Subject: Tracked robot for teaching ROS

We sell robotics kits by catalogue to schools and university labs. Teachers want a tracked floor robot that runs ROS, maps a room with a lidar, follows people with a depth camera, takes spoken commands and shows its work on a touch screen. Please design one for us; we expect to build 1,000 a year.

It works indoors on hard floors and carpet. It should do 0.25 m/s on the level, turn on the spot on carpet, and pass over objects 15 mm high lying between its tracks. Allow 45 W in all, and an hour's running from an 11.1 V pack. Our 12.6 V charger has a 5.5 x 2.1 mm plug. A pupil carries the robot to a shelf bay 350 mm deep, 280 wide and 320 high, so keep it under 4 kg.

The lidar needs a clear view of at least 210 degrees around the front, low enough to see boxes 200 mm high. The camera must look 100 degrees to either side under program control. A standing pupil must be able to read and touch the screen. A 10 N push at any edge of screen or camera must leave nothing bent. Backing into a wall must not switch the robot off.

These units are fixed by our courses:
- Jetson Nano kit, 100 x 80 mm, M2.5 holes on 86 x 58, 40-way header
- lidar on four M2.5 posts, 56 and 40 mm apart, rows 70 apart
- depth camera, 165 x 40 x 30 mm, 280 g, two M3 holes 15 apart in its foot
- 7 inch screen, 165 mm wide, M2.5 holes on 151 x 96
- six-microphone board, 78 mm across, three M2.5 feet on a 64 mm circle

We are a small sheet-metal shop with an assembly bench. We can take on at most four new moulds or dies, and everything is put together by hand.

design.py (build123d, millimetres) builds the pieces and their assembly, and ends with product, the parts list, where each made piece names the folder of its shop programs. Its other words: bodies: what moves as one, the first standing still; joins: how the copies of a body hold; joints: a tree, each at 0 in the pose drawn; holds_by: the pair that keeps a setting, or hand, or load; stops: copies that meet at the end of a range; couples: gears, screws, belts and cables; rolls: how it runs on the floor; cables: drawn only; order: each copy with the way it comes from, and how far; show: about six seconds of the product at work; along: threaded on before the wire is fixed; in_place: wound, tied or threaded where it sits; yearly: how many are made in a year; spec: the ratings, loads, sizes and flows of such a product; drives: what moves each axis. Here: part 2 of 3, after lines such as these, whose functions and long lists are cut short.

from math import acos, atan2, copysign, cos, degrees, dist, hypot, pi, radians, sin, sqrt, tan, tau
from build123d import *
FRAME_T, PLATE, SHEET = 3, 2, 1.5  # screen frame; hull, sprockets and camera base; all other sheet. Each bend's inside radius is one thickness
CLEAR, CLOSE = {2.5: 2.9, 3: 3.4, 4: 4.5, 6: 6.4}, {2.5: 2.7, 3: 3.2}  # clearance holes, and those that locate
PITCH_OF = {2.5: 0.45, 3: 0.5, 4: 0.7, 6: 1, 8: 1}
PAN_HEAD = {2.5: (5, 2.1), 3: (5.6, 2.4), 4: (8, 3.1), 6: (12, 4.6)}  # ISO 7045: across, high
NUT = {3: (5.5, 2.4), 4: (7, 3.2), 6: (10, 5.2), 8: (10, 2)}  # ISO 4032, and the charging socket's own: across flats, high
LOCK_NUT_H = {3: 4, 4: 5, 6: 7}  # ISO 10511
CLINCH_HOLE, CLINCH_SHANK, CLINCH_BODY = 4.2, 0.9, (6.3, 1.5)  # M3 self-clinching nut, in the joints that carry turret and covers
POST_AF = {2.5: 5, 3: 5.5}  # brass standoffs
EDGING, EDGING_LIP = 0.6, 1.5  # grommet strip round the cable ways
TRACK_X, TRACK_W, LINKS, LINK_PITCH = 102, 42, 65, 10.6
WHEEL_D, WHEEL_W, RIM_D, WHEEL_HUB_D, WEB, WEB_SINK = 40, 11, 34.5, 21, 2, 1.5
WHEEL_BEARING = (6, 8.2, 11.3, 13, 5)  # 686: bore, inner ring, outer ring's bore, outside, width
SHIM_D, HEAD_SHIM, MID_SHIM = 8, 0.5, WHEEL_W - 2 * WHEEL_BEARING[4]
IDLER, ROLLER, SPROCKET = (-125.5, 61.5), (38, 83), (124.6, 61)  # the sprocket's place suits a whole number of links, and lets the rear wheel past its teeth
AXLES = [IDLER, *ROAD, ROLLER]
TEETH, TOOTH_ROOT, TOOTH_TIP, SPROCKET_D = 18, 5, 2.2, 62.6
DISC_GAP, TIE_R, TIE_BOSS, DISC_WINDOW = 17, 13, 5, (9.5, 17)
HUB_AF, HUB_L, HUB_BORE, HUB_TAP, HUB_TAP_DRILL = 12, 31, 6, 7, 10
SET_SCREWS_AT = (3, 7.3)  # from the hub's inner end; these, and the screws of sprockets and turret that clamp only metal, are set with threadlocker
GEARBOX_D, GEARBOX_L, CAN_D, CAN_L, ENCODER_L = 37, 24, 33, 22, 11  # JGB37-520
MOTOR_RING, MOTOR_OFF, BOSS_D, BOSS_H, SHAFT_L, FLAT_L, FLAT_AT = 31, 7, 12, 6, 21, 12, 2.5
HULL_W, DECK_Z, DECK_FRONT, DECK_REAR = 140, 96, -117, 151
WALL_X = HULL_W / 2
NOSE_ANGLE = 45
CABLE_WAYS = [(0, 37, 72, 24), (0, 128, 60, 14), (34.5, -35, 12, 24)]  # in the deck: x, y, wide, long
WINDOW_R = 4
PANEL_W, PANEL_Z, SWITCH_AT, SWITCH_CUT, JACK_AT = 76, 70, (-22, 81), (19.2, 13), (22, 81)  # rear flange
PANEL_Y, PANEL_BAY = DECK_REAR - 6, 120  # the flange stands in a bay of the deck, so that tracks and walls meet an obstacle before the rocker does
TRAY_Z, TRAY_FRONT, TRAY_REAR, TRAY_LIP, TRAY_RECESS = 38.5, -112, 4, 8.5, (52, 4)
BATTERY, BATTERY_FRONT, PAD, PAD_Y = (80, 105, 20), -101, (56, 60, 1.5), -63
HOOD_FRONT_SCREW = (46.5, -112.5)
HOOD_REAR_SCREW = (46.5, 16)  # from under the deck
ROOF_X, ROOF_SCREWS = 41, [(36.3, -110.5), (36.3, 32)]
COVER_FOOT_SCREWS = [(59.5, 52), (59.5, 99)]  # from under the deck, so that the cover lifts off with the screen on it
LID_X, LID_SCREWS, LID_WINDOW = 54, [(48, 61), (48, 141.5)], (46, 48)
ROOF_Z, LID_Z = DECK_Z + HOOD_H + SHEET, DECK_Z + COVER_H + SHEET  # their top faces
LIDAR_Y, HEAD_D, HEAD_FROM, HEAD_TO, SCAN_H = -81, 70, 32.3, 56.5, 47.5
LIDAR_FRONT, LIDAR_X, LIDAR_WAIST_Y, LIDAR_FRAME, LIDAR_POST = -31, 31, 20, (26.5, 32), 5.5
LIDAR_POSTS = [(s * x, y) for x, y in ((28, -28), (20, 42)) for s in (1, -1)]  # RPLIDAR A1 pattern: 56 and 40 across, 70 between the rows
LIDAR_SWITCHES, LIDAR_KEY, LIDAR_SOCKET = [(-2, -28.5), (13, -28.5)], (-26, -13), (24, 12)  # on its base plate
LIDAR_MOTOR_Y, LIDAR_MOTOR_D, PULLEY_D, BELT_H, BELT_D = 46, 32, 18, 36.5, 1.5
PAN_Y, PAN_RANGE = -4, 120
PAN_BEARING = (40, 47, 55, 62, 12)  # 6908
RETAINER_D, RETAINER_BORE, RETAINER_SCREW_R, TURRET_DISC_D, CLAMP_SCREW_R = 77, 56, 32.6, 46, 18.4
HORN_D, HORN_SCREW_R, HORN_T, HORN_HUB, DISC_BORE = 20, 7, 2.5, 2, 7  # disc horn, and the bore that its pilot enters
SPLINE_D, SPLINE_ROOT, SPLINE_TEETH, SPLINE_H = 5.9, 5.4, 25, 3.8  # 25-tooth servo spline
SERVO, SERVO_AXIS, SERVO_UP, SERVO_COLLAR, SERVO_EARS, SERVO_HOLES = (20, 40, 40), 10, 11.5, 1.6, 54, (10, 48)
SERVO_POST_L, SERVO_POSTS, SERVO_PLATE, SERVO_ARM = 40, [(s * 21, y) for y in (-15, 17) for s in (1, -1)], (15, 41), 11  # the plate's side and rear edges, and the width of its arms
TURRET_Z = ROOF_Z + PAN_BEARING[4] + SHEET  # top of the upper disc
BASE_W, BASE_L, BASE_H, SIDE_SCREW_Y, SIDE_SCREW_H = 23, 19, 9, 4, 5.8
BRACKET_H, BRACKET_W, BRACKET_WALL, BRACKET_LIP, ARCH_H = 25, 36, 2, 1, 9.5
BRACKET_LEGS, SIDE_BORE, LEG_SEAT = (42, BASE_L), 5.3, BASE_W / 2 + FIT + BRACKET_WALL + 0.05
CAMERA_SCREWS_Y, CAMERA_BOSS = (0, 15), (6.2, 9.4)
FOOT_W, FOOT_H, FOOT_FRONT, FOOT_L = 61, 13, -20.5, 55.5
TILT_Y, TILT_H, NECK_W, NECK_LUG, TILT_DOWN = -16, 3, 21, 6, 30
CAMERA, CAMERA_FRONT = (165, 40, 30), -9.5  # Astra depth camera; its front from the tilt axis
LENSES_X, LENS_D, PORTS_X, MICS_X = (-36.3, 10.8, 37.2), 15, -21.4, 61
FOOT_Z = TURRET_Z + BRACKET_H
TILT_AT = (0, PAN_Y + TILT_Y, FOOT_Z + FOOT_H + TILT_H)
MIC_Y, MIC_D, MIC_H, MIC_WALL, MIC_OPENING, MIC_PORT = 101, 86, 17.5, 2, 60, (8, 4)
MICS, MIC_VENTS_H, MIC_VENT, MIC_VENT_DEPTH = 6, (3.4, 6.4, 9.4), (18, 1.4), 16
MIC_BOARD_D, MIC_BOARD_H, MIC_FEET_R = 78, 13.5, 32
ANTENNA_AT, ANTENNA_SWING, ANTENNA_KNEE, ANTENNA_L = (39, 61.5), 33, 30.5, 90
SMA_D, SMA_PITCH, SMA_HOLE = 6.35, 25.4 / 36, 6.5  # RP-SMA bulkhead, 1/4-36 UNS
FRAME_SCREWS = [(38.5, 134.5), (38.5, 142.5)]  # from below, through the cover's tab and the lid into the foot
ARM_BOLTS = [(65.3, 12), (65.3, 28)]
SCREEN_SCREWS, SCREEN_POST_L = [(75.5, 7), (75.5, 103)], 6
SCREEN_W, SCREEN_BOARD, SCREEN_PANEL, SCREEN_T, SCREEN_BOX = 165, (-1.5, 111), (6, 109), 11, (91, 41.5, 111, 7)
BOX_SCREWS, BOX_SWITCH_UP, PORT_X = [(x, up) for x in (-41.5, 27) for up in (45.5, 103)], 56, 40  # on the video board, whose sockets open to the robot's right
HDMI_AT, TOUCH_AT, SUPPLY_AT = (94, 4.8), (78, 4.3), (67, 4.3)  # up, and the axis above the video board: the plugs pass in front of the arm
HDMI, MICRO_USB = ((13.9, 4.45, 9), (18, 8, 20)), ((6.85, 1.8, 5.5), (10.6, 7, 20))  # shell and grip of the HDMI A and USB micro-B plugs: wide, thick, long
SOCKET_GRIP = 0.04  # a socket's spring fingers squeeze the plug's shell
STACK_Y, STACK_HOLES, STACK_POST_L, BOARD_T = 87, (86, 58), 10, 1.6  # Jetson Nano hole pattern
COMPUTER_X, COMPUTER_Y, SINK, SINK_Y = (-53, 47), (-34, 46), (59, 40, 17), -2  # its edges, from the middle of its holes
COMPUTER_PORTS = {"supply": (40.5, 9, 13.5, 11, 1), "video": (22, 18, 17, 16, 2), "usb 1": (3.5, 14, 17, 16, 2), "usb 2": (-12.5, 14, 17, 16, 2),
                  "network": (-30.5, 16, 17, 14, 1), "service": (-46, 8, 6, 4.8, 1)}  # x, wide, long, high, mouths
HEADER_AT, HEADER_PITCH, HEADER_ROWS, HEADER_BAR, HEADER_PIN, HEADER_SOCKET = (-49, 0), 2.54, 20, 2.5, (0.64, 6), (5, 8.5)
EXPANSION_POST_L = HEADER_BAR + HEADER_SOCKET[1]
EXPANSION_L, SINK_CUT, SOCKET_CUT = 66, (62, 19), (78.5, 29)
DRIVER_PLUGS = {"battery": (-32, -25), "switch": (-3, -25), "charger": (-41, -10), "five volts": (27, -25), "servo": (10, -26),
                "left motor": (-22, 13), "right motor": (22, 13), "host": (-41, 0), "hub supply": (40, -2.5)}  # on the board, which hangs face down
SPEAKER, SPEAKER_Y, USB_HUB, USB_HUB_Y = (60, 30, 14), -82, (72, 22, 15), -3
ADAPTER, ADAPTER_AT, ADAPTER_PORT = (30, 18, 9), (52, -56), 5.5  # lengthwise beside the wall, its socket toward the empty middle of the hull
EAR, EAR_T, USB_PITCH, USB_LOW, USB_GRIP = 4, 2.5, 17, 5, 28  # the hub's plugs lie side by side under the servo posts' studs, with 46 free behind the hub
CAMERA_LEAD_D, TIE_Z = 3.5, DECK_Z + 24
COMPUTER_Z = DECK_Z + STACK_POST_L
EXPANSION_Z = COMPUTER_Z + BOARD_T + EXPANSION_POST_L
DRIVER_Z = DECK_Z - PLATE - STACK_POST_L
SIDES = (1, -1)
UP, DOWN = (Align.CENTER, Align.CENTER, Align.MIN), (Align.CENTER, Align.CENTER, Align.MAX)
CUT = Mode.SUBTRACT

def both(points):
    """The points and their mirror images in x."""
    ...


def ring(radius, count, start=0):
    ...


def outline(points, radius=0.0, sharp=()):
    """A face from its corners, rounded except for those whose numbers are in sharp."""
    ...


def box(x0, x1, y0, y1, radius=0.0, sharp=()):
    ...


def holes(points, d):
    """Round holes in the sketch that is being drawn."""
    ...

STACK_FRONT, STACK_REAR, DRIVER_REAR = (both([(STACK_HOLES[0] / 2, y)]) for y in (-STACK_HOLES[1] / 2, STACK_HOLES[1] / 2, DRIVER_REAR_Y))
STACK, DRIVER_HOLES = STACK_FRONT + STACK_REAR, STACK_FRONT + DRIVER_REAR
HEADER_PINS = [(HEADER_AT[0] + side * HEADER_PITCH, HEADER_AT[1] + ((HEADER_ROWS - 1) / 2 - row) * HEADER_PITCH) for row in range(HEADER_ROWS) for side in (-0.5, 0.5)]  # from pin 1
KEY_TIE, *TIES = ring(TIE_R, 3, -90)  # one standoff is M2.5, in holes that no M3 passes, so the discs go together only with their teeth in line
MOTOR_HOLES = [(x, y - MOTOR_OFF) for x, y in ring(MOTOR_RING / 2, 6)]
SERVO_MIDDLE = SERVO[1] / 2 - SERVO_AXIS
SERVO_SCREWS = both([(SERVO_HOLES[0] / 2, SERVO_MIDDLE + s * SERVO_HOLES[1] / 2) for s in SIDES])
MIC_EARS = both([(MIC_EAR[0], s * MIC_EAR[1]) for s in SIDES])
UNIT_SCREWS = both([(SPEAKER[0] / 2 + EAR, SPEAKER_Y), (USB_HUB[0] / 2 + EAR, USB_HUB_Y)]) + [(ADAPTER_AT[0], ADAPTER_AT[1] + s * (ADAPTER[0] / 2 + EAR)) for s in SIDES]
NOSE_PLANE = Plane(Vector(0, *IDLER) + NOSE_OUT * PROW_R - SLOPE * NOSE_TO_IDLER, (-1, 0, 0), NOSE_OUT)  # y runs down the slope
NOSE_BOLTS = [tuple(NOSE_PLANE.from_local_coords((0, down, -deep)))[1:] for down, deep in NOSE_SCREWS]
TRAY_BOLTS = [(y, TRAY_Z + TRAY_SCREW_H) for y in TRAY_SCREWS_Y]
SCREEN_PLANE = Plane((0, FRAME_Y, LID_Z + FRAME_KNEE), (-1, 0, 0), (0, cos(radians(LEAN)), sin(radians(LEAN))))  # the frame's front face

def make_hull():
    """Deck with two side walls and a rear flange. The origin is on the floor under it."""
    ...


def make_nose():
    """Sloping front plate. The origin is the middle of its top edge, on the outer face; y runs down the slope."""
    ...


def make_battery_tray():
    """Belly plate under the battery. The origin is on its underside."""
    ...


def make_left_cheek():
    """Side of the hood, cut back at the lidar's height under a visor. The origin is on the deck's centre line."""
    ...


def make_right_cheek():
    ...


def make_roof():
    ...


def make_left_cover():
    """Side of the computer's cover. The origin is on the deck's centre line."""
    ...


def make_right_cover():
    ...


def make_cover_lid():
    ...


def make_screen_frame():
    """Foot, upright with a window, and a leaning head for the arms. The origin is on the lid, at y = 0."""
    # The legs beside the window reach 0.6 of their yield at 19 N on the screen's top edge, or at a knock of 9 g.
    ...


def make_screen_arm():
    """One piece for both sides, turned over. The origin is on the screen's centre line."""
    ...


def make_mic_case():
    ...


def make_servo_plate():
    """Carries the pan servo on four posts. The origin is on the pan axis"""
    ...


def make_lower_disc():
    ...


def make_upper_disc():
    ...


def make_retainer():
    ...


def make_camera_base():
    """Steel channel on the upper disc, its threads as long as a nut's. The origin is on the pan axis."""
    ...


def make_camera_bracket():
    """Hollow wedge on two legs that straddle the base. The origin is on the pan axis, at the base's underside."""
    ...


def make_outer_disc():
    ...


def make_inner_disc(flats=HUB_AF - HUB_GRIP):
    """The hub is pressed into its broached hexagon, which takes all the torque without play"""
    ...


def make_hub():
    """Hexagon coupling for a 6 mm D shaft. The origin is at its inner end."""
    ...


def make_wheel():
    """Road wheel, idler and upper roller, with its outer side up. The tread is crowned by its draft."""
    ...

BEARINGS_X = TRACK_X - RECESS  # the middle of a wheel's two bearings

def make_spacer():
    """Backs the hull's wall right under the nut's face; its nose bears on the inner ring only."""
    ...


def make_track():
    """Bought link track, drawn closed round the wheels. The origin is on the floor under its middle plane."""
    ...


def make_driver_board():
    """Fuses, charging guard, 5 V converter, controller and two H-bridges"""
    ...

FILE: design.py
def make_expansion_board():
    """Inertial sensor and buzzer, on a board that goes round the computer's heat sink."""
    y, (sink_x, sink_y), (socket_x, socket_y) = EXPANSION_L / 2, SINK_CUT, SOCKET_CUT
    left, right = ([(s * sink_x / 2, sink_y), (s * sink_x / 2, -y), (x, -y), (x, y), (s * socket_x / 2, y), (s * socket_x / 2, socket_y)] for s, x in zip(SIDES, COMPUTER_X[::-1]))
    with BuildPart() as board:
        with BuildSketch():
            add(outline(left + right[::-1], 1.5))
            holes(STACK, CLOSE[2.5])
        extrude(amount=BOARD_T)
    return board.part


def make_header_socket():
    """2 x 20 socket strip, which hangs from z = 0. Its tails in the board are left out"""
    wide, high = HEADER_SOCKET
    with BuildPart() as socket:
        with Locations(HEADER_AT):
            Box(wide, HEADER_ROWS * HEADER_PITCH, high, align=DOWN)
        with BuildSketch(Plane.XY.offset(-high)):
            with Locations(*HEADER_PINS):
                Rectangle(0.9, 0.9)
        extrude(amount=HEADER_PIN[1] + 0.5, mode=CUT)
    return socket.part


# ---------------------------------------------------------------- bought units
def make_gear_motor():
    """JGB37-520 with Hall encoder. The gearbox's face lies on z = 0, the shaft on the z axis."""
    rear = -GEARBOX_L - CAN_L
    with BuildPart() as motor:
        with Locations((0, -MOTOR_OFF)):
            Cylinder(GEARBOX_D / 2, GEARBOX_L, align=DOWN)
            Cylinder(CAN_D / 2, -rear, align=DOWN)
        fillet(motor.edges().filter_by(GeomType.CIRCLE).group_by(Axis.Z)[0], 2)
        with Locations((0, -MOTOR_OFF, rear)):
            Cylinder(7, ENCODER_L, align=DOWN)  # magnet
            with Locations((0, 0, -2.5)):
                Cylinder(CAN_D / 2 - 0.5, BOARD_T, align=DOWN)  # encoder board
                with Locations((0, -11.5)):
                    Box(14, 5, 8, align=DOWN)  # PH socket, six ways
        Cylinder(BOSS_D / 2, BOSS_H, align=UP)
        Cylinder(3.03, 2 * BOSS_H, mode=CUT)
        with Locations(*MOTOR_HOLES):
            Cylinder(1.5, 5, align=DOWN, mode=CUT)
    return motor.part


def make_motor_shaft():
    with BuildPart() as shaft:
        with Locations((0, 0, SHAFT_L)):
            Cylinder(HUB_BORE / 2 - 0.015, SHAFT_L + BOSS_H - 0.1, align=DOWN)
        chamfer(shaft.edges().group_by(Axis.Z)[-1], 0.4)
        with Locations((0, FLAT_AT + 1, SHAFT_L)):
            Box(HUB_BORE, 2, FLAT_L, align=DOWN, mode=CUT)
    return shaft.part


def make_servo():
    """Bus servo of standard size. The ears' underside lies on z = 0, the output on the z axis."""
    with BuildPart() as servo:
        with BuildSketch(Plane.XY.offset(SERVO_UP)):
            with Locations((0, SERVO_MIDDLE)):
                RectangleRounded(*SERVO[:2], 1.5)
        extrude(amount=-SERVO[2])
        with BuildSketch():
            with Locations((0, SERVO_MIDDLE)):
                RectangleRounded(SERVO[0] - 1.5, SERVO_EARS, 1.5)
            holes(SERVO_SCREWS, 3.6)
        extrude(amount=2.5)
        with Locations((0, 0, SERVO_UP)):
            Cylinder(6.5, SERVO_COLLAR, align=UP)
            Cylinder(SPLINE_D / 2 + 0.03, 10, mode=CUT)
        with Locations((0, 0, SERVO_UP - 4)):
            Cylinder(7.2, 2.1, mode=CUT)  # room of the output gear
    return servo.part


HORN_Z = ROOF_Z - SHEET  # the horn's top face
SERVO_Z = DECK_Z + SERVO_POST_L + SHEET


def spline(play=0.0):
    tips, roots = ring(SPLINE_D / 2 + play, SPLINE_TEETH), ring(SPLINE_ROOT / 2 + play, SPLINE_TEETH, 180 / SPLINE_TEETH)
    return outline([p for pair in zip(tips, roots) for p in pair])


def make_servo_output():
    """Splined output shaft. The top of the servo's collar lies on z = 0."""
    with BuildPart() as output:
        Cylinder(SPLINE_D / 2, SERVO_COLLAR + 4.9, align=DOWN)
        with Locations((0, 0, -SERVO_COLLAR - 4)):
            Cylinder(7, 2)  # output gear, its teeth left out
        extrude(spline(), SPLINE_H)
    return output.part


def make_servo_horn():
    """Aluminium disc horn, its top face on z = 0. It hangs from the turret with no centre screw, and slides 0.9 each way on the spline."""
    with BuildPart() as horn:
        Cylinder(HORN_D / 2, HORN_T, align=DOWN)
        Cylinder(4.5, HORN_T + HORN_HUB, align=DOWN)
        Cylinder(DISC_BORE / 2 - 0.03, 1, align=UP)  # pilot
        chamfer(horn.edges().group_by(Axis.Z)[-1], 0.3)
        extrude(Pos(0, 0, -HORN_T - HORN_HUB) * spline(0.03), SPLINE_H, mode=CUT)
        Cylinder(CLOSE[3] / 2, 2 * HORN_T, mode=CUT)
        with PolarLocations(HORN_SCREW_R, 4):
            Cylinder(1.5, HORN_T, align=DOWN, mode=CUT)
    return horn.part


def make_lidar_frame():
    """RPLIDAR A1: base plate, four posts and the frame that carries head and motor. The origin is under the head's axis."""
    low, high = LIDAR_FRAME
    side = [(LIDAR_X, LIDAR_FRONT), (LIDAR_X, LIDAR_WAIST_Y), tuple(v + 3 for v in LIDAR_POSTS[2])]
    plan = outline(side + [(-x, y) for x, y in side[::-1]], 0.6)
    with BuildPart() as frame:
        with BuildSketch(Plane.XY.offset(low)):
            add(plan)
            Circle(HEAD_D / 2 + 0.5)
            with Locations((0, LIDAR_MOTOR_Y)):
                Circle(LIDAR_MOTOR_D / 2)
            add(box(-HEAD_D, HEAD_D, -HEAD_D, LIDAR_FRONT), mode=CUT)
        extrude(amount=high - low)
        extrude(plan, BOARD_T)
        with Locations(*LIDAR_POSTS):
            Box(LIDAR_POST, LIDAR_POST, low, align=UP)
            Cylinder(1.25, 7, align=UP, mode=CUT)
        with Locations((0, 0, low)):
            Cylinder(29, 5, align=DOWN)  # coil and bearing housing
            Cylinder(25, 6.5, align=DOWN)
        with Locations((0, 4, low - 5)):
            Box(56, 42, 1, align=DOWN)  # its board
        with Locations((*LIDAR_SOCKET, BOARD_T)):
            Box(6, 16, 6, align=UP)  # PH socket, seven ways
        with Locations(*[(x, y, BOARD_T) for x, y in LIDAR_SWITCHES]):
            Box(9, 3.5, 2.5, align=UP)
            Box(1.5, 1.5, 4, align=UP)
            with GridLocations(2.5, 0, 3, 1):
                Box(0.6, 4.8, 1, align=UP)
        with Locations((*LIDAR_KEY, BOARD_T)):
            Box(4.5, 4.5, 2, align=UP)
            Cylinder(1.2, 3, align=UP)
        with Locations((0, 0, high)):
            Cylinder(10.03, 6, align=DOWN, mode=CUT)
        with Locations((0, LIDAR_MOTOR_Y, high)):
            Cylinder(1.5, high - low, align=DOWN, mode=CUT)
    return frame.part


def make_lidar_motor():
    """The origin is on its axis, on the face that lies under the lidar's frame."""
    with BuildPart() as motor:
        Cylinder(LIDAR_MOTOR_D / 2, 16, align=DOWN)
        fillet(motor.edges().group_by(Axis.Z)[0], 1)
        Cylinder(1, 19.5, align=DOWN)
        Cylinder(1.03, 8, align=DOWN, mode=CUT)
    return motor.part


def make_lidar_pulley():
    """Rotor shaft and pulley. The origin is in the belt's plane."""
    with BuildPart() as pulley:
        Cylinder(PULLEY_D / 2, 4)
        Torus(PULLEY_D / 2, BELT_D / 2 + 0.02, mode=CUT)
        Cylinder(1, BELT_H - LIDAR_FRAME[0] + 7.9, align=DOWN)
    return pulley.part


def make_lidar_belt():
    """Round belt about head and pulley. The origin is on the head's axis."""
    big, small = HEAD_D / 2, PULLEY_D / 2
    up = (big - small) / LIDAR_MOTOR_Y
    out = sqrt(1 - up**2)
    with BuildPart() as belt:
        with BuildLine() as path:
            head = ThreePointArc((-big * out, big * up), (0, -big), (big * out, big * up))
            pulley = ThreePointArc((small * out, LIDAR_MOTOR_Y + small * up), (0, LIDAR_MOTOR_Y + small), (-small * out, LIDAR_MOTOR_Y + small * up))
            Line(head @ 1, pulley @ 0)
            Line(pulley @ 1, head @ 0)
        with BuildSketch(Plane(head @ 0, z_dir=head % 0)):
            Circle(BELT_D / 2)
        sweep(path=path.wire())
    return belt.part


def make_lidar_head():
    with BuildPart() as head:
        with Locations((0, 0, HEAD_FROM)):
            Cylinder(HEAD_D / 2, HEAD_TO - HEAD_FROM, align=UP)
        fillet(head.edges().group_by(Axis.Z)[-1], 1.5)
        with Locations((0, 0, HEAD_FROM)):
            Cylinder(10, 6.2, align=DOWN)
        with Locations((0, 0, BELT_H), (0, 0, BELT_H - 2.3)):
            Torus(HEAD_D / 2, BELT_D / 2 + 0.02, mode=CUT)
        with BuildSketch(Plane.XZ.offset(HEAD_D / 4)):
            with Locations((16.5, SCAN_H)):
                Circle(8)  # receiver
                Rectangle(16, 10, mode=Mode.INTERSECT)
            with Locations((-21.5, SCAN_H)):
                Circle(4)  # laser
        extrude(amount=HEAD_D / 2, mode=CUT)
    return head.part


def make_camera_foot():
    """Foot of the depth camera with the lugs of its friction hinge. The origin is on the pan axis."""
    with BuildPart() as foot:
        with BuildSketch(Plane.XZ.offset(-FOOT_FRONT)):
            with Locations((0, FOOT_H / 2)):
                SlotOverall(FOOT_W, FOOT_H)
        extrude(amount=-FOOT_L)
        fillet(foot.edges().group_by(Axis.Y)[-1], 2)
        with BuildSketch(Plane.XZ.offset(-FOOT_FRONT)):
            with Locations((0, FOOT_H / 2)):
                SlotOverall(FOOT_W - 2, FOOT_H - 2)
        extrude(amount=-0.3, mode=CUT)
        for s in SIDES:  # seam of the fold-out clip
            with BuildSketch(Plane.YZ.offset(s * (FOOT_W - FOOT_H + 4) / 2)):
                add(box(FOOT_FRONT + 2, FOOT_FRONT + FOOT_L - 6, 0, FOOT_H / 2 - 0.6))
                add(box(FOOT_FRONT + 2.6, FOOT_FRONT + FOOT_L - 6.6, 0, FOOT_H / 2 - 1.2), mode=CUT)
            extrude(amount=s * FOOT_H / 2, mode=CUT)
        with BuildSketch(Plane.YZ.offset(NECK_W / 2)):
            with Locations((TILT_Y, FOOT_H + TILT_H)):
                Circle(TILT_H - 0.1)
                Rectangle(2 * TILT_H - 0.2, TILT_H, align=(Align.CENTER, Align.MAX))
        lug = extrude(amount=NECK_LUG)
        mirror(lug, Plane.YZ)
        with Locations(Location((0, TILT_Y, FOOT_H + TILT_H), (0, 90, 0))):
            Cylinder(1.5, NECK_W)
        with Locations(*[(0, y) for y in CAMERA_SCREWS_Y]):
            Cylinder(1.5, 7, align=UP, mode=CUT)
    return foot.part


def make_camera_body():
    """The origin is on the tilt axis. The knuckle's nose meets the foot at full tilt down."""
    wide, deep, high = CAMERA
    front, middle, nose = Plane.XZ.offset(-CAMERA_FRONT), TILT_H + high / 2, 4
    drop = (TILT_H - nose * sin(radians(TILT_DOWN))) / cos(radians(TILT_DOWN))
    with BuildPart() as camera:
        with BuildSketch(front):
            with Locations((0, middle)):
                SlotOverall(wide, high)
        extrude(amount=-deep)
        fillet(camera.edges().group_by(Axis.Y)[0], 0.8)
        with BuildSketch(front):
            with Locations((0, middle)):
                SlotOverall(wide - 4, high - 4)
                SlotOverall(wide - 6, high - 6, mode=CUT)  # seam round the front panel
            with Locations(*[(x, middle) for x in LENSES_X]):
                Circle(LENS_D / 2)
            with Locations((PORTS_X, middle + 5), (PORTS_X, middle - 5)):
                Circle(2)
            with Locations((MICS_X, middle), (-MICS_X, middle)):
                Circle(1.1)
        extrude(amount=-2, mode=CUT)
        with BuildSketch(Plane.YZ):
            Circle(TILT_H - 0.6)
            add(outline([(-nose, TILT_H), (-nose, -drop), (0, -drop), (TILT_H - 0.6, 0), (TILT_H - 0.6, TILT_H)]))
            Circle(1.5, mode=CUT)
        extrude(amount=NECK_W / 2, both=True)
    return camera.part


def make_camera_lens():
    with BuildPart() as lens:
        Cylinder(LENS_D / 2, 1.6, align=UP)
        with Locations((0, 0, 1.6)):
            for step in range(1, 5):  # baffle rings
                Cylinder(LENS_D / 2 - 1.2 * step, 0.3 * step, align=DOWN, mode=CUT)
    return lens.part


def make_screen():
    """7 inch touch screen. The back of its board lies on z = 0, the glass faces +z."""
    wide, low, high, deep = SCREEN_BOX
    with BuildPart() as screen:
        extrude(box(-SCREEN_W / 2, SCREEN_W / 2, *SCREEN_BOARD), BOARD_T)
        extrude(box(2 - SCREEN_W / 2, SCREEN_W / 2 - 2, SCREEN_PANEL[0] + 2, SCREEN_PANEL[1] - 2), 5)  # backlight
        extrude(Pos(0, 0, 5) * box(-SCREEN_W / 2, SCREEN_W / 2, *SCREEN_PANEL), SCREEN_T - 5)
        extrude(box(-wide / 2, wide / 2, low, high), -deep)  # video board
        with Locations(*[(x, up, -deep) for x, up in BOX_SCREWS]):
            add(screw(2.5, 4), rotation=(180, 0, 0))
        for (up, above), ((across, thick, long), _) in ((HDMI_AT, HDMI), (TOUCH_AT, MICRO_USB), (SUPPLY_AT, MICRO_USB)):
            with Locations((PORT_X, up, -deep)):
                Box(long + 1, across + 1.4, above + thick / 2 + 0.7, align=(Align.MAX, Align.CENTER, Align.MAX))
            with Locations((PORT_X, up, -deep - above)):
                Box(2 * long, across, thick - SOCKET_GRIP, mode=CUT)
        with Locations((PORT_X, BOX_SWITCH_UP, -deep)):  # backlight switch
            Box(4, 9, 3.5, align=(Align.MAX, Align.CENTER, Align.MAX))
            Box(4, 1.5, 2.5, align=DOWN)
        with Locations((0, sum(SCREEN_PANEL) / 2, SCREEN_T)):
            Box(154, 86, 0.3, align=DOWN, mode=CUT)  # lit area
        with Locations(*both(SCREEN_SCREWS)):
            Cylinder(2.5, 5, align=UP)
            Cylinder(1.25, 5, align=UP, mode=CUT)
    return screen.part


def plug(shell, grip):
    """Moulded plug of a lead. The socket's mouth lies on z = 0, and the lead leaves along +z."""
    wide, thick, long = grip
    with BuildPart() as part:
        with BuildSketch():
            RectangleRounded(wide, thick, 0.3 * thick)
        extrude(amount=0.7 * long)
        chamfer(part.edges().group_by(Axis.Z)[-1], 1)
        Cone(0.45 * thick, 0.28 * thick, long, align=UP)  # strain relief
        Box(*shell, align=DOWN)
    return part.part


def make_computer():
    """Jetson Nano kit with heat sink and fan. The origin is the middle of its holes, under the board."""
    wide, long, high = SINK
    sink_y, rear, (pin, pin_l) = SINK_Y, COMPUTER_Y[1] + 1, HEADER_PIN
    with BuildPart() as computer:
        with BuildSketch():
            add(box(*COMPUTER_X, *COMPUTER_Y, 3))
            holes(STACK, CLOSE[2.5])
        extrude(amount=BOARD_T)
        with Locations((0, sink_y, BOARD_T)):
            Box(70, long + 3, 6, align=UP)  # module in its socket
            Box(wide, long, high - BOARD_T, align=UP)
        with Locations((0, sink_y, high)):
            with GridLocations(4, 0, 14, 1):
                Box(2.6, long, 7, align=DOWN, mode=CUT)  # fins
            Box(long - 4, long - 4, 10, align=UP)  # fan
            with Locations((0, 0, 0.75), (0, 0, 9.25)):
                Box(long, long, 1.5)
            Cylinder(17, 10, align=UP, mode=CUT)
            Cylinder(9, 9, align=UP)
            with Locations((0, 0, 5)):
                with PolarLocations(12.5, 7):
                    Box(8, 0.8, 7, rotation=(45, 0, 0))
        for x, w, deep, h, mouths in COMPUTER_PORTS.values():
            with Locations((x, rear, BOARD_T)):
                Box(w, deep, h, align=(Align.CENTER, Align.MAX, Align.MIN))
                with Locations(*[(0, 0, (k + 0.5) * h / mouths) for k in range(mouths)]):
                    Box(w - 2, 18, h / mouths - 3, mode=CUT)
        with Locations((*HEADER_AT, BOARD_T)):
            Box(2 * HEADER_PITCH, HEADER_ROWS * HEADER_PITCH, HEADER_BAR, align=UP)
        with BuildSketch(Plane.XY.offset(BOARD_T + HEADER_BAR)):
            with Locations(*HEADER_PINS):
                Rectangle(pin, pin)
        extrude(amount=pin_l)
    return computer.part


def make_mic_array():
    """Six-microphone board on three feet. The origin is under its middle."""
    with BuildPart() as array:
        with Locations((0, 0, MIC_BOARD_H)):
            Cylinder(MIC_BOARD_D / 2, BOARD_T, align=DOWN)
            Cylinder(MIC_OPENING / 2 - 0.5, 2, align=UP)  # light ring's cover
            Box(36, 26, 7, align=DOWN)  # processor and USB socket
            with PolarLocations(MIC_BOARD_D / 2 - 3, MICS):
                Box(3, 4, 1.2, align=UP)
        with PolarLocations(MIC_FEET_R, 3, -90):
            Cylinder(2.5, MIC_BOARD_H, align=UP)
            Cylinder(1.25, 7, align=UP, mode=CUT)
    return array.part


def make_antenna_socket():
    """RP-SMA bulkhead socket. The lid's top face lies on z = 0."""
    with BuildPart() as socket:
        with BuildSketch(Plane.XY.offset(-SHEET)):
            RegularPolygon(4, 6, major_radius=False, rotation=30)
        extrude(amount=-2)
        Cylinder(SMA_D / 2, 10, align=UP)
        Cylinder(SMA_D / 2, SHEET, align=DOWN)
        Cylinder(1.5, 8, align=DOWN)
    return socket.part


def make_antenna_nut():
    return nut(SMA_D, 8, 4)


def make_antenna():
    """Hinged antenna, folded flat along +y. The lid's top face lies on z = 0."""
    with BuildPart() as antenna:
        with BuildSketch(Plane.XZ):
            add(outline([(SMA_D / 2, 4.2), (4, 4.2), (4.4, 13), (4.8, 13), (4.8, 24.5), (3, 24.5), (3, ANTENNA_KNEE), (0, ANTENNA_KNEE), (0, 10.5), (SMA_D / 2, 10.5)]))
        revolve(axis=Axis.Z)
        with BuildSketch(Plane.XY.offset(ANTENNA_KNEE)):
            grooves = [(r, ANTENNA_L - back + along) for back in (12.5, 10.5) for r, along in ((3.8, -0.5), (3.4, 0), (3.8, 0.5))]
            shank = [(0, ANTENNA_L), (0, -4.5), (4.4, -4.5), (4.7, 18), (4, 36), *grooves]
            add(outline([*shank, (3.8, ANTENNA_L)], 3.5, range(len(shank))))
        revolve(axis=Axis((0, 0, ANTENNA_KNEE), (0, 1, 0)))
        with Locations((0, -4.5, ANTENNA_KNEE - 2)):
            Box(3, 2.5, 9, mode=CUT)  # the hinge's slot
    return antenna.part


def make_battery():
    with BuildPart() as battery:
        Box(*BATTERY, align=UP)
        fillet(battery.edges().filter_by(Axis.Y), 3)
    return battery.part


def make_battery_pad():
    with BuildPart() as pad:
        Box(*PAD, align=UP)
    return pad.part


def cased_unit(size):
    """A small cased unit with two ears, which hangs from z = 0."""
    wide, long, high = size
    with BuildPart() as unit:
        with BuildSketch():
            RectangleRounded(wide, long, 2)
        extrude(amount=-high)
        with BuildSketch():
            SlotCenterToCenter(wide + 2 * EAR, 2 * EAR - 1)
            holes(both([(wide / 2 + EAR, 0)]), CLEAR[2.5])
        extrude(amount=-EAR_T)
    return unit.part

def make_speaker():
    """Its lead is fixed in its rear wall."""
    with BuildPart() as speaker:
        add(cased_unit(SPEAKER))
        with BuildSketch(Plane.XY.offset(-SPEAKER[2])):
            SlotOverall(SPEAKER[0] - 12, SPEAKER[1] - 8)
        extrude(amount=2, taper=45, mode=CUT)  # cone
    return speaker.part


def make_usb_hub():
    """Four USB A sockets face +y."""
    with BuildPart() as hub:
        add(cased_unit(USB_HUB))
        with Locations((0, USB_HUB[1] / 2, USB_LOW - USB_HUB[2])):
            with GridLocations(USB_PITCH, 0, 4, 1):
                Box(12.5, 18, 5, mode=CUT)
    return hub.part


def make_lidar_adapter():
    """Its USB micro-B socket faces +y; the lidar's lead plugs in from below."""
    across, thick, long = MICRO_USB[0]
    with BuildPart() as adapter:
        add(cased_unit(ADAPTER))
        with Locations((0, ADAPTER[1] / 2, -ADAPTER_PORT)):
            Box(across, 2 * long, thick - SOCKET_GRIP, mode=CUT)
        with Locations((0, -ADAPTER[1] / 4, -ADAPTER[2])):
            Box(15, 4, 5, align=UP, mode=CUT)  # PH socket, seven ways
    return adapter.part


def make_switch():
    """21 x 15 rocker switch. The panel's face lies on z = 0."""
    with BuildPart() as switch:
        Box(21, 15, 2, align=UP)
        Box(19, 12.7, 11, align=DOWN)
        with BuildSketch(Plane.XZ):
            add(outline([(-8, 2), (8, 2), (8, 5), (0, 3.2), (-8, 3)]))
        extrude(amount=5, both=True)
        with BuildSketch(Plane.XZ):
            add([outline([(s * 9.5, -PLATE - 0.05), (s * 10.1, -PLATE - 0.05), (s * 9.5, -7)]) for s in SIDES])  # catches
        extrude(amount=3, both=True)
        with Locations((3.5, 0, -11), (-3.5, 0, -11)):
            Box(0.8, 4.8, 6.1, align=DOWN)
    return switch.part


def make_charge_socket():
    with BuildPart() as socket:
        Cylinder(5, 2, align=UP)
        Cylinder(4, 8, align=DOWN)
        Cylinder(3.25, 13, align=DOWN)
        with Locations((0, 0, 2)):
            Cylinder(2.8, 9, align=DOWN, mode=CUT)
            Cylinder(1, 9, align=DOWN)
    return socket.part


# ---------------------------------------------------------------- standard parts
def screw(d, length):
    """ISO 7045 pan head screw."""
    across, high = PAN_HEAD[d]
    with BuildPart() as part:
        with BuildSketch(Plane.XZ):
            with BuildLine():
                Polyline((0.3 * across, high), (0, high), (0, -length), (0.39 * d, -length), (d / 2, 0.12 * d - length), (d / 2, 0), (across / 2, 0), (across / 2, 0.4 * high))
                RadiusArc((across / 2, 0.4 * high), (0.3 * across, high), -0.8 * high)
            make_face()
        revolve(axis=Axis.Z)
        for plane in (Plane.XZ, Plane.YZ):  # cross recess
            with BuildSketch(plane):
                add(outline([(-0.27 * across, high), (-0.07 * across, 0.3 * high), (0.07 * across, 0.3 * high), (0.27 * across, high)]))
            extrude(amount=0.05 * across, both=True, mode=CUT)
    return part.part


def nut(d, flats, high):
    with BuildPart() as part:
        with BuildSketch(Plane.XZ):
            edge = 0.12 * high
            add(outline([(d / 2, 0), (flats / 2, 0), (0.58 * flats, edge), (0.58 * flats, high - edge), (flats / 2, high), (d / 2, high)]))
        revolve(axis=Axis.Z)
        with BuildSketch():
            RegularPolygon(flats / 2, 6, major_radius=False)
        extrude(amount=high, mode=Mode.INTERSECT)
    return part.part


def lock_nut(d):
    """ISO 10511 nut with a nylon insert."""
    flats, high = NUT[d]
    with BuildPart() as part:
        add(nut(d, flats, high))
        with Locations((0, 0, high)):
            Cone(0.47 * flats, 0.4 * flats, LOCK_NUT_H[d] - high, align=UP)
            Cylinder(d / 2, LOCK_NUT_H[d], align=UP, mode=CUT)
    return part.part


def make_clinch_nut():
    with BuildPart() as part:
        Cylinder(CLINCH_BODY[0] / 2, CLINCH_BODY[1], align=UP)
        Cylinder(CLINCH_HOLE / 2, CLINCH_SHANK, align=DOWN)
        Cylinder(1.5, 2 * CLINCH_BODY[1], mode=CUT)
    return part.part


def edging(wide, long, thickness):
    """Grommet strip, cut to length and laid round an opening. The sheet's underside lies on z = 0."""
    with BuildPart() as strip:
        for grow, z, high, mode in ((EDGING_LIP, -EDGING, EDGING, Mode.ADD), (0, 0, thickness, Mode.ADD), (EDGING_LIP, thickness, EDGING, Mode.ADD), (-EDGING, -EDGING, thickness + 2 * EDGING, CUT)):
            with BuildSketch(Plane.XY.offset(z)):
                RectangleRounded(wide + 2 * grow, long + 2 * grow, WINDOW_R + grow)
            extrude(amount=high, mode=mode)
    return strip.part


TIE_POST_R = POST_AF[3] / sqrt(3)
TIE_LEAD_X = -TIE_POST_R - CAMERA_LEAD_D / 2


def make_cable_tie():
    """Holds the camera's lead to a servo post, so that panning doesn't pull at its plug. The origin is on the post's axis."""
    with BuildPart() as tie:
        for grow, mode in ((1, Mode.ADD), (0, CUT)):
            post, lead = TIE_POST_R + grow, CAMERA_LEAD_D / 2 + grow
            with BuildSketch():
                Circle(post)
                with Locations((TIE_LEAD_X, 0)):
                    Circle(lead)
                add(outline([(0, post), (TIE_LEAD_X, lead), (TIE_LEAD_X, -lead), (0, -post)]))
                if grow:
                    with Locations((post + 1, 0)):
                        Rectangle(3.5, 4.5)  # head
            extrude(amount=1.25, both=True, mode=mode)
    return tie.part


def standoff(d, length, stud=0):
    """Brass hexagon standoff from z = 0 up: tapped through, or tapped at the top with a stud below."""
    with BuildPart() as part:
        with BuildSketch():
            RegularPolygon(POST_AF[d] / 2, 6, major_radius=False)
        extrude(amount=length)
        with Locations((0, 0, length)):
            Cylinder(d / 2, min(length - 1, 7) if stud else length, align=DOWN, mode=CUT)
        if stud:
            Cylinder(d / 2, stud, align=DOWN)
    return part.part


def tube(bore, outside, length):
    """A bearing's ring, or a shim."""
    with BuildPart() as part:
        Cylinder(outside / 2, length, align=UP)
        Cylinder(bore / 2, length, align=UP, mode=CUT)
    return part.part


def outer_ring(bearing):
    """The outer ring of a ball bearing with its two shields."""
    _, inner, land, outside, wide = bearing
    with BuildPart() as part:
        add(tube(inner + 0.5, outside, wide))
        chamfer(part.edges().filter_by(GeomType.CIRCLE).group_by(SortBy.RADIUS)[-1], 0.3)
        with Locations((0, 0, 0), (0, 0, wide)):
            Cylinder(land / 2, 0.6, mode=CUT)
    return part.part


def make_set_screw():
    with BuildPart() as part:
        Cylinder(1.5, 4, align=DOWN)
        chamfer(part.edges().group_by(Axis.Z)[0], 0.36)
        with BuildSketch():
            RegularPolygon(0.75, 6, major_radius=False)
        extrude(amount=-1.6, mode=CUT)
    return part.part


# ---------------------------------------------------------------- places
def at(x=0.0, y=0.0, z=0.0):
    return Location((x, y, z))


def under(x, y, z):
    """A place whose z points down."""
    return Location((x, y, z), (0, 180, 0))


def outward(side, x, y, z):
    """A place on the left (1) or right (-1) side, whose z points outward and whose y points up."""
    return Plane((side * x, y, z), (0, side, 0), (side, 0, 0)).location


def axles(x):
    return [outward(s, x, *centre) for s in SIDES for centre in AXLES]


def sprockets(x, points=((0, 0),)):
    return [outward(s, x, *SPROCKET) * at(*p) for s in SIDES for p in points]


def on_screen(x, up, out):
    return SCREEN_PLANE.location * at(x, up, out)


def on_panel(x, z, y=PANEL_Y):
    return Plane((x, y, z), (1, 0, 0), (0, 1, 0)).location


def screen_port(up, above):
    """The mouth of a socket on the screen's video board; z points out of it."""
    return on_screen(PORT_X, up, SCREEN_OFF - SCREEN_BOX[3] - above) * Plane.YZ.location


TURN = Location((0, 0, 0), (0, 180, 0))
SCREEN_OFF = FRAME_T + SHEET + SCREEN_POST_L  # the back of the screen's board
ADAPTER_PLACE = Location((*ADAPTER_AT, DECK_Z - PLATE), 90)
ADAPTER_SOCKET = ADAPTER_PLACE * Plane((0, ADAPTER[1] / 2, -ADAPTER_PORT), (1, 0, 0), (0, 1, 0)).location
BEARING_IN, BEARING_OUT, DISC_IN, DISC_OUT = BEARINGS_X - WHEEL_W / 2, BEARINGS_X + WHEEL_W / 2, TRACK_X - DISC_GAP / 2, TRACK_X + DISC_GAP / 2
BEARING_SEATS = (BEARING_IN, BEARING_OUT - WHEEL_BEARING[4])
INSIDE_X = WALL_X - PLATE

if __name__ == "__main__":
    m25x4, m25x5, m25x6, m25x8 = (screw(2.5, length) for length in (4, 5, 6, 8))
    m3x4, m3x5, m3x6, m3x8, m3x10, m3x18 = (screw(3, length) for length in (4, 5, 6, 8, 10, 18))
    m4x10, m6x45, set_screw, clinch_nut = screw(4, 10), screw(6, 45), make_set_screw(), make_clinch_nut()
    m3_nut, m4_nut, m6_nut = lock_nut(3), lock_nut(4), lock_nut(6)
    tie, servo_post, screen_post = standoff(3, DISC_GAP), standoff(3, SERVO_POST_L, 6), standoff(2.5, SCREEN_POST_L, 4)
    stack_post, driver_post, expansion_post = standoff(2.5, STACK_POST_L, 6), standoff(2.5, STACK_POST_L), standoff(2.5, EXPANSION_POST_L, 6)
    key_tie, micro_plug = standoff(2.5, DISC_GAP), plug(*MICRO_USB)
    wheel, spacer, wheel_outer, wheel_inner = make_wheel(), make_spacer(), outer_ring(WHEEL_BEARING), tube(*WHEEL_BEARING[:2], WHEEL_BEARING[4])
    mid_shim, head_shim = tube(6.1, SHIM_D, MID_SHIM), tube(6.1, SHIM_D, HEAD_SHIM)
    track, motor, shaft, hub, inner_disc, outer_disc = make_track(), make_gear_motor(), make_motor_shaft(), make_hub(), make_inner_disc(), make_outer_disc()
    arm, lens, antenna, antenna_socket, antenna_nut = make_screen_arm(), make_camera_lens(), make_antenna(), make_antenna_socket(), make_antenna_nut()
    lidar, pan, stack, mics, tilt = at(0, LIDAR_Y, DECK_Z), at(0, PAN_Y), at(0, STACK_Y), at(0, MIC_Y, LID_Z), at(*TILT_AT)

    assembly = Compound(children=[
        at() * make_hull(),  # Hull-1
        *[pan * under(x, y, DECK_Z - PLATE) * clinch_nut for x, y in SERVO_POSTS],  # Deck nut
        at(*CABLE_WAYS[0][:2], DECK_Z - PLATE) * edging(*CABLE_WAYS[0][2:], PLATE),  # Middle edging-1
        at(*CABLE_WAYS[1][:2], DECK_Z - PLATE) * edging(*CABLE_WAYS[1][2:], PLATE),  # Rear edging-1
        at(*CABLE_WAYS[2][:2], DECK_Z - PLATE) * edging(*CABLE_WAYS[2][2:], PLATE),  # Front edging-1
        NOSE_PLANE.location * make_nose(),  # Nose-1
        *[outward(s, WALL_X, *p) * m25x5 for s in SIDES for p in NOSE_BOLTS],  # Nose screw
        at(z=TRAY_Z) * make_battery_tray(),  # Battery tray-1
        *[outward(s, WALL_X, *p) * m25x5 for s in SIDES for p in TRAY_BOLTS],  # Tray screw
        at(0, PAD_Y, TRAY_Z + SHEET) * make_battery_pad(),  # Battery pad-1
        at(0, BATTERY_FRONT + BATTERY[1] / 2, TRAY_Z + SHEET + PAD[2]) * make_battery(),  # Battery-1
        on_panel(*SWITCH_AT) * make_switch(),  # Main switch-1
        on_panel(*JACK_AT) * make_charge_socket(),  # Charge socket-1
        on_panel(*JACK_AT, PANEL_Y - PLATE) * TURN * nut(8, *NUT[8]),  # Socket nut-1

        *[place * motor for place in sprockets(INSIDE_X)],  # Gear motor
        *[place * shaft for place in sprockets(INSIDE_X)],  # Motor shaft
        *[place * m3x5 for place in sprockets(WALL_X, MOTOR_HOLES)],  # Motor screw
        *[place * hub for place in sprockets(DISC_OUT - HUB_L)],  # Sprocket hub
        *[place * Location((0, FLAT_AT + 4, z), (-90, 0, 0)) * set_screw for place in sprockets(DISC_OUT - HUB_L) for z in SET_SCREWS_AT],  # Set screw
        *[place * inner_disc for place in sprockets(DISC_IN - PLATE)],  # Inner sprocket disc
        *[place * outer_disc for place in sprockets(DISC_OUT)],  # Outer sprocket disc
        *[place * tie for place in sprockets(DISC_IN, TIES)],  # Sprocket standoff
        *[place * TURN * m3x6 for place in sprockets(DISC_IN - PLATE, TIES)],  # Inner disc screw
        *[place * m3x6 for place in sprockets(DISC_OUT + PLATE, TIES)],  # Outer disc screw
        *[place * key_tie for place in sprockets(DISC_IN, [KEY_TIE])],  # Key standoff
        *[place * TURN * m25x6 for place in sprockets(DISC_IN - PLATE, [KEY_TIE])],  # Inner key screw
        *[place * m25x6 for place in sprockets(DISC_OUT + PLATE, [KEY_TIE])],  # Outer key screw
        *[place * m3x8 for place in sprockets(DISC_OUT + PLATE)],  # Hub screw
        *[place * wheel for place in axles(TRACK_X)],  # Wheel
        *[place * wheel_outer for x in BEARING_SEATS for place in axles(x)],  # Wheel bearing outer ring
        *[place * wheel_inner for x in BEARING_SEATS for place in axles(x)],  # Wheel bearing inner ring
        *[place * mid_shim for place in axles(BEARINGS_X - MID_SHIM / 2)],  # Bearing sleeve
        *[place * head_shim for place in axles(BEARING_OUT)],  # Head shim
        *[place * spacer for place in axles(WALL_X)],  # Axle spacer
        *[place * m6x45 for place in axles(BEARING_OUT + HEAD_SHIM)],  # Axle screw
        *[outward(s, INSIDE_X, *centre) * Rot(0, 0, s * NOSE_ANGLE) * TURN * m6_nut for s in SIDES for centre in AXLES],  # Axle nut
        *[at(s * TRACK_X) * track for s in SIDES],  # Track chain

        lidar * make_lidar_frame(),  # Lidar frame-1
        lidar * make_lidar_head(),  # Lidar head-1
        lidar * at(0, LIDAR_MOTOR_Y, LIDAR_FRAME[0]) * make_lidar_motor(),  # Lidar motor-1
        lidar * at(0, LIDAR_MOTOR_Y, BELT_H) * make_lidar_pulley(),  # Lidar pulley-1
        lidar * at(z=BELT_H) * make_lidar_belt(),  # Lidar belt-1
        *[lidar * under(x, y, -PLATE) * m25x8 for x, y in LIDAR_POSTS],  # Lidar screw
        at(0, SPEAKER_Y, DECK_Z - PLATE) * make_speaker(),  # Speaker-1
        at(0, USB_HUB_Y, DECK_Z - PLATE) * make_usb_hub(),  # USB hub-1
        ADAPTER_PLACE * make_lidar_adapter(),  # Lidar adapter-1
        ADAPTER_SOCKET * micro_plug,  # Lidar plug-1
        *[under(x, y, DECK_Z - PLATE - EAR_T) * m25x4 for x, y in UNIT_SCREWS],  # Unit screw
        *[stack * place * stack_post for place in [at(*p, DECK_Z) for p in STACK] + [under(*p, DECK_Z - PLATE) for p in DRIVER_REAR]],  # Stack standoff
        *[stack * at(x, y, DRIVER_Z) * driver_post for x, y in STACK_FRONT],  # Driver standoff
        stack * under(0, 0, DRIVER_Z) * make_driver_board(),  # Driver board-1
        *[stack * under(x, y, DRIVER_Z - BOARD_T) * m25x6 for x, y in DRIVER_HOLES],  # Driver screw
        stack * at(z=COMPUTER_Z) * make_computer(),  # Computer-1
        *[stack * at(x, y, COMPUTER_Z + BOARD_T) * expansion_post for x, y in STACK],  # Expansion standoff
        stack * at(z=EXPANSION_Z) * make_expansion_board(),  # Expansion board-1
        stack * at(z=EXPANSION_Z) * make_header_socket(),  # Header socket-1
        *[stack * at(x, y, EXPANSION_Z + BOARD_T) * m25x6 for x, y in STACK],  # Expansion screw

        at(z=DECK_Z) * make_left_cheek(),  # Left cheek-1
        at(z=DECK_Z) * make_right_cheek(),  # Right cheek-1
        *[at(x, y, DECK_Z + SHEET) * m3x8 for x, y in both([HOOD_FRONT_SCREW])],  # Front cheek screw
        *[at(x, y, DECK_Z + SHEET) * clinch_nut for x, y in both([HOOD_REAR_SCREW])],  # Cheek nut
        *[under(x, y, DECK_Z - PLATE) * m3x6 for x, y in both([HOOD_REAR_SCREW])],  # Rear cheek screw
        at(z=ROOF_Z - SHEET) * make_roof(),  # Roof-1
        *[pan * under(x, y, ROOF_Z - SHEET) * clinch_nut for x, y in ring(RETAINER_SCREW_R, 4, 45)],  # Roof nut
        *[at(x, y, ROOF_Z) * m3x8 for x, y in both(ROOF_SCREWS)],  # Roof screw
        *[pan * at(x, y, DECK_Z) * servo_post for x, y in SERVO_POSTS],  # Servo standoff
        pan * at(*SERVO_POSTS[-1], TIE_Z) * make_cable_tie(),  # Cable tie-1
        pan * at(z=SERVO_Z - SHEET) * make_servo_plate(),  # Servo plate-1
        *[pan * at(x, y, SERVO_Z) * m3x6 for x, y in SERVO_POSTS],  # Servo plate screw
        pan * at(z=SERVO_Z) * make_servo(),  # Pan servo-1
        pan * at(z=SERVO_Z + SERVO_UP + SERVO_COLLAR) * make_servo_output(),  # Servo output-1
        pan * at(z=HORN_Z) * make_servo_horn(),  # Servo horn-1
        *[pan * at(x, y, SERVO_Z + 2.5) * m3x10 for x, y in SERVO_SCREWS],  # Servo screw
        *[pan * under(x, y, SERVO_Z - SHEET) * m3_nut for x, y in SERVO_SCREWS],  # Servo nut
        pan * at(z=HORN_Z) * make_lower_disc(),  # Lower turret disc-1
        *[pan * under(x, y, HORN_Z) * clinch_nut for x, y in ring(CLAMP_SCREW_R, 4, 45)],  # Lower disc nut
        *[pan * at(x, y, ROOF_Z) * m3x4 for x, y in ring(HORN_SCREW_R, 4)],  # Horn screw
        pan * at(z=ROOF_Z) * outer_ring(PAN_BEARING),  # Pan bearing outer ring-1
        pan * at(z=ROOF_Z) * tube(*PAN_BEARING[:2], PAN_BEARING[4]),  # Pan bearing inner ring-1
        pan * at(z=TURRET_Z - SHEET) * make_retainer(),  # Bearing retainer-1
        *[pan * at(x, y, TURRET_Z) * m3x18 for x, y in ring(RETAINER_SCREW_R, 4, 45)],  # Retainer screw
        pan * at(z=TURRET_Z - SHEET) * make_upper_disc(),  # Upper turret disc-1
        *[pan * under(x, y, TURRET_Z - SHEET) * clinch_nut for x, y in ring(HORN_SCREW_R, 4, 45)],  # Upper disc nut
        *[pan * at(x, y, TURRET_Z) * m3x18 for x, y in ring(CLAMP_SCREW_R, 4, 45)],  # Turret screw
        pan * at(z=TURRET_Z) * make_camera_base(),  # Camera base-1
        *[pan * at(x, y, TURRET_Z + PLATE) * m3x5 for x, y in ring(HORN_SCREW_R, 4, 45)],  # Base screw
        pan * at(z=TURRET_Z) * make_camera_bracket(),  # Camera bracket-1
        *[pan * outward(s, LEG_SEAT, way * SIDE_SCREW_Y, TURRET_Z + SIDE_SCREW_H) * m25x5 for s in SIDES for way in SIDES],  # Bracket screw
        pan * at(z=FOOT_Z) * make_camera_foot(),  # Camera foot-1
        *[pan * under(0, y, FOOT_Z - BRACKET_WALL) * m3x8 for y in CAMERA_SCREWS_Y],  # Camera screw
        tilt * make_camera_body(),  # Camera body-1
        *[tilt * Location((x, CAMERA_FRONT + 2, TILT_H + CAMERA[2] / 2), (90, 0, 0)) * lens for x in LENSES_X],  # Camera lens

        at(z=DECK_Z) * make_left_cover(),  # Left cover-1
        at(z=DECK_Z) * make_right_cover(),  # Right cover-1
        *[at(x, y, DECK_Z + SHEET) * clinch_nut for x, y in both(COVER_FOOT_SCREWS)],  # Cover nut
        *[under(x, y, DECK_Z - PLATE) * m3x6 for x, y in both(COVER_FOOT_SCREWS)],  # Cover screw
        at(z=LID_Z - SHEET) * make_cover_lid(),  # Cover lid-1
        mics * at(z=-SHEET) * edging(*LID_WINDOW, SHEET),  # Lid edging-1
        *[at(x, y, LID_Z) * m3x8 for x, y in both(LID_SCREWS)],  # Lid screw
        mics * make_mic_array(),  # Microphone array-1
        *[mics * under(x, y, -SHEET) * m25x6 for x, y in ring(MIC_FEET_R, 3, -90)],  # Array screw
        mics * make_mic_case(),  # Microphone case-1
        *[mics * at(x, y, MIC_WALL) * m3x5 for x, y in MIC_EARS],  # Case screw
        *[at(x, y, LID_Z) * antenna_socket for x, y in both([ANTENNA_AT])],  # Antenna socket
        *[at(x, y, LID_Z) * antenna_nut for x, y in both([ANTENNA_AT])],  # Antenna nut
        *[Location((s * ANTENNA_AT[0], ANTENNA_AT[1], LID_Z), -s * ANTENNA_SWING) * antenna for s in SIDES],  # Antenna
        at(z=LID_Z) * make_screen_frame(),  # Screen frame-1
        *[under(x, y, LID_Z - 2 * SHEET) * m3x6 for x, y in both(FRAME_SCREWS)],  # Frame screw
        *[on_screen(0, 0, FRAME_T + SHEET / 2) * Rot(0, turn, 0) * arm for turn in (0, 180)],  # Screen arm
        *[on_screen(x, up, 0) * TURN * m4x10 for x, up in both(ARM_BOLTS)],  # Arm screw
        *[on_screen(x, up, FRAME_T + SHEET) * m4_nut for x, up in both(ARM_BOLTS)],  # Arm nut
        *[on_screen(x, up, SCREEN_OFF) * TURN * screen_post for x, up in both(SCREEN_SCREWS)],  # Screen standoff
        *[on_screen(x, up, FRAME_T) * TURN * m25x5 for x, up in both(SCREEN_SCREWS)],  # Screen screw
        on_screen(0, 0, SCREEN_OFF) * make_screen(),  # Screen-1
        screen_port(*HDMI_AT) * plug(*HDMI),  # Video plug-1
        screen_port(*TOUCH_AT) * micro_plug,  # Touch plug-1
    ])


# ---------------------------------------------------------------- the product
def copies(name, numbers):
    """Copies of a piece: the first so many, or those of a list."""
    return [f"{name}-{k}" for k in (range(1, numbers + 1) if isinstance(numbers, int) else numbers)]


def made(folder, material, finish):
    return {"folder": folder, "material": material, "finish": finish}


def bought(name, material, finish, grams, threads=()):
    return {"bought": name, "material": material, "finish": finish, "grams": grams, **({"threads": list(threads)} if threads else {})}


def thread(d, z0, z1, points=((0, 0),), male=False, pitch=None):
    return [{"male": male, "d": d, "pitch": pitch or PITCH_OF[d], "from": [x, y, z0], "to": [x, y, z1]} for x, y in points]


def pan_screws(size, finish, *names):
    return {name: {"bought": f"ISO7045 {size}", "finish": finish} for name in names}


def brass_standoff(d, length, grams, stud=0):
    kind = f"male-female hexagon standoff M{d} x {length} + {stud}" if stud else f"hexagon standoff M{d} x {length}, female-female"
    threads = thread(d, length, max(1, length - 7)) + thread(d, 0, -stud, male=True) if stud else thread(d, length, 0)
    return bought(kind + ", brass", "brass", "brass", grams, threads)


def put(names, way=(0, 0, 1), travel=30):
    return {"put": [names] if isinstance(names, str) else names, "from": list(way), "travel": travel}


def cable(d, colour, start, way_out, points, end, way_in, first="hull"):
    """A lead from start to end through points, each passed midway between the directions of the stretches before and after it."""
    line = [Vector(p) for p in (start, *points, end)]
    ways = [Vector(way_out), *((b - p).normalized() + (p - a).normalized() for a, p, b in zip(line, line[1:], line[2:])), Vector(way_in)]
    return {"d": d, "finish": f"{colour} rubber", "through": [["hull" if k else first, list(p), list(w.normalized())] for k, (p, w) in enumerate(zip(line, ways))]}


def driver_plug(name, shift=0.0):
    x, y = DRIVER_PLUGS[name]
    return (-x + shift, STACK_Y + y, DRIVER_Z - BOARD_T - 5)


def computer_socket(name, mouth=0):
    x, _, _, high, mouths = COMPUTER_PORTS[name]
    return (x, STACK_Y + COMPUTER_Y[1] + 1, COMPUTER_Z + BOARD_T + (mouth + 0.5) * high / mouths)


def plug_end(socket, kind):
    """Where the lead leaves a plug, and its way."""
    return (socket * at(z=kind[1][2])).position, Plane(socket).z_dir


def behind_hub(k):
    """The end of the plug in one of the hub's sockets."""
    return Vector(HUB_SOCKETS[k]) + Vector(BEHIND) * USB_GRIP


def wheel_group(k):
    """A wheel with its bearings, on its screw."""
    out, back = (SIDES[(k - 1) // len(AXLES)], 0, 0), (-SIDES[(k - 1) // len(AXLES)], 0, 0)
    bearing = lambda n: [f"Wheel bearing outer ring-{n}", f"Wheel bearing inner ring-{n}"]
    steps = [{"put": [f"Wheel-{k}"]}, put(bearing(k), back, 10), put(f"Bearing sleeve-{k}", out, 10), put(bearing(k + WHEELS), out, 10),
             put(f"Head shim-{k}", out, 5), put(f"Axle screw-{k}", out, 55), put(f"Axle spacer-{k}", back, 40)]
    return [{"group": f"wheel {k}", "steps": steps}, put(f"@wheel {k}", out, 40), put(f"Axle nut-{k}", back, 11)]


def drive_steps(k, side):
    """A gearmotor and its sprocket. The hub is pressed through the inner disc until it meets the outer one."""
    out, back, two = (side, 0, 0), (-side, 0, 0), (2 * k - 1, 2 * k)
    steps = [{"put": [f"Outer sprocket disc-{k}"]}, put([*copies("Sprocket standoff", two), f"Key standoff-{k}"], back), put([*copies("Outer disc screw", two), f"Outer key screw-{k}"], out),
             put(f"Inner sprocket disc-{k}", back), put([*copies("Inner disc screw", two), f"Inner key screw-{k}"], back), put(f"Sprocket hub-{k}", back), put(f"Hub screw-{k}", out)]
    return [{"put": [f"Gear motor-{k}", f"Motor shaft-{k}"], "path": [[-side * (SHAFT_L + 0.5), 0, 0], [0, 0, -70]]},
            put(copies("Motor screw", range(6 * k - 5, 6 * k + 1)), out), {"group": f"sprocket {k}", "steps": steps}, put(f"@sprocket {k}", out),
            put(copies("Set screw", two), travel=10)]


ALLOY, GREEN, BLACK, STEEL, DARK = "aluminium 5052-H32", "#55b868 anodised aluminium", "#2a2a2c anodised aluminium", "zinc steel", "blackened steel"
GEAR_MOTOR = "gear motor JGB37-520, 12 V, 1:90, 110 rpm, 0.35 N m rated, 1.5 N m at 3.2 A stalled, Hall encoder"
LIDAR, DEPTH_CAMERA = "lidar RPLIDAR A1, 5 V 2 W, 0.15 to 12 m, with its motor and belt", "depth camera, structured light, USB 5 V 2.5 W, with friction hinge"
BUS_SERVO, SMA = "bus servo 11.1 V, 2 N m, 240 degrees, metal gears, 25-tooth spline", "RP-SMA bulkhead socket with pigtail"
PAN_RINGS = "ball bearing 6908-ZZ, 40 x 62 x 12"
WHEELS, NAMES = 2 * len(AXLES), ("left", "right")
WHEEL_NAMES = [f"{side} {name}" for side in NAMES for name in ("idler", "front wheel", "middle wheel", "rear wheel", "roller")]

BELOW, AHEAD, BEHIND, ABOVE = (0, 0, -1), (0, -1, 0), (0, 1, 0), (0, 0, 1)
SCREEN_OUT, SCREEN_IN = tuple(SCREEN_PLANE.z_dir), tuple(-SCREEN_PLANE.z_dir)
HUB_SOCKETS = [(x, USB_HUB_Y + USB_HUB[1] / 2, DECK_Z - PLATE - USB_HUB[2] + USB_LOW) for x in (k * USB_PITCH for k in (-1.5, -0.5, 0.5, 1.5))]
EDGINGS = {"Middle edging": 0.9, "Rear edging": 0.7, "Front edging": 0.3, "Lid edging": 0.8}  # grams
CLINCHED = {"Hull": copies("Deck nut", 4), "Left cheek": ["Cheek nut-1"], "Right cheek": ["Cheek nut-2"], "Roof": copies("Roof nut", 4),
            "Lower turret disc": copies("Lower disc nut", 4), "Upper turret disc": copies("Upper disc nut", 4),
            "Left cover": copies("Cover nut", 2), "Right cover": copies("Cover nut", (3, 4))}
PER_MM = 360 / (TEETH * LINK_PITCH)  # degrees of a sprocket


def with_nuts(name, side, way=ABOVE, travel=30):
    """A sheet piece gets its clinch nuts on the press, after anodising, and is then fitted."""
    return [{"group": name.lower(), "steps": [{"put": [f"{name}-1"]}, put(CLINCHED[name], side, 5)]}, put(f"@{name.lower()}", way, travel)]


def drive_on(mm, **more):
    return {"roll": mm, "left sprocket": mm * PER_MM, "right sprocket": mm * PER_MM, **more}


product = {
    "name": "Tracked ROS robot with lidar",
    "yearly": 1000,
    "pieces": {
        "Hull": made("hull", ALLOY, GREEN), "Nose": made("nose", ALLOY, GREEN), "Battery tray": made("battery_tray", ALLOY, GREEN),
        "Left cheek": made("left_cheek", ALLOY, GREEN), "Right cheek": made("right_cheek", ALLOY, GREEN), "Roof": made("roof", ALLOY, GREEN),
        "Left cover": made("left_cover", ALLOY, BLACK), "Right cover": made("right_cover", ALLOY, BLACK), "Cover lid": made("cover_lid", ALLOY, BLACK),
        "Screen frame": made("screen_frame", ALLOY, BLACK), "Screen arm": made("screen_arm", ALLOY, BLACK),
        "Servo plate": made("servo_plate", ALLOY, BLACK), "Bearing retainer": made("retainer", ALLOY, GREEN),
        "Lower turret disc": made("lower_disc", ALLOY, GREEN), "Upper turret disc": made("upper_disc", ALLOY, GREEN),
        "Camera base": made("camera_base", "mild steel S235", DARK), "Camera bracket": made("camera_bracket", "ABS", "#303032 plastic"),
        "Inner sprocket disc": made("inner_disc", "aluminium 6061-T6", GREEN), "Outer sprocket disc": made("outer_disc", "aluminium 6061-T6", GREEN),
        "Sprocket hub": made("hub", "aluminium 6061-T6", "aluminium"), "Axle spacer": made("spacer", "aluminium 6061-T6", "#d2d2d2 anodised aluminium"),
        "Wheel": made("wheel", "PA6", "black plastic"), "Microphone case": made("mic_case", "ABS", "#262628 plastic"),
        "Driver board": made("driver_board", "FR4", "green plastic"), "Expansion board": made("expansion_board", "FR4", "black plastic"),

        "Track chain": bought(f"nylon link track chain, {TRACK_W} wide, {LINKS} links of {LINK_PITCH} pitch on steel pins", "PA6", "#2c2c2e plastic", 127),
        "Gear motor": bought(GEAR_MOTOR, "steel", STEEL, 144, thread(3, 0, -4, MOTOR_HOLES)), "Motor shaft": bought(GEAR_MOTOR, "steel", "steel", 6),
        "Wheel bearing outer ring": {"bought": "BEARING 686", "grams": 1.8}, "Wheel bearing inner ring": {"bought": "BEARING 686", "grams": 0.9},
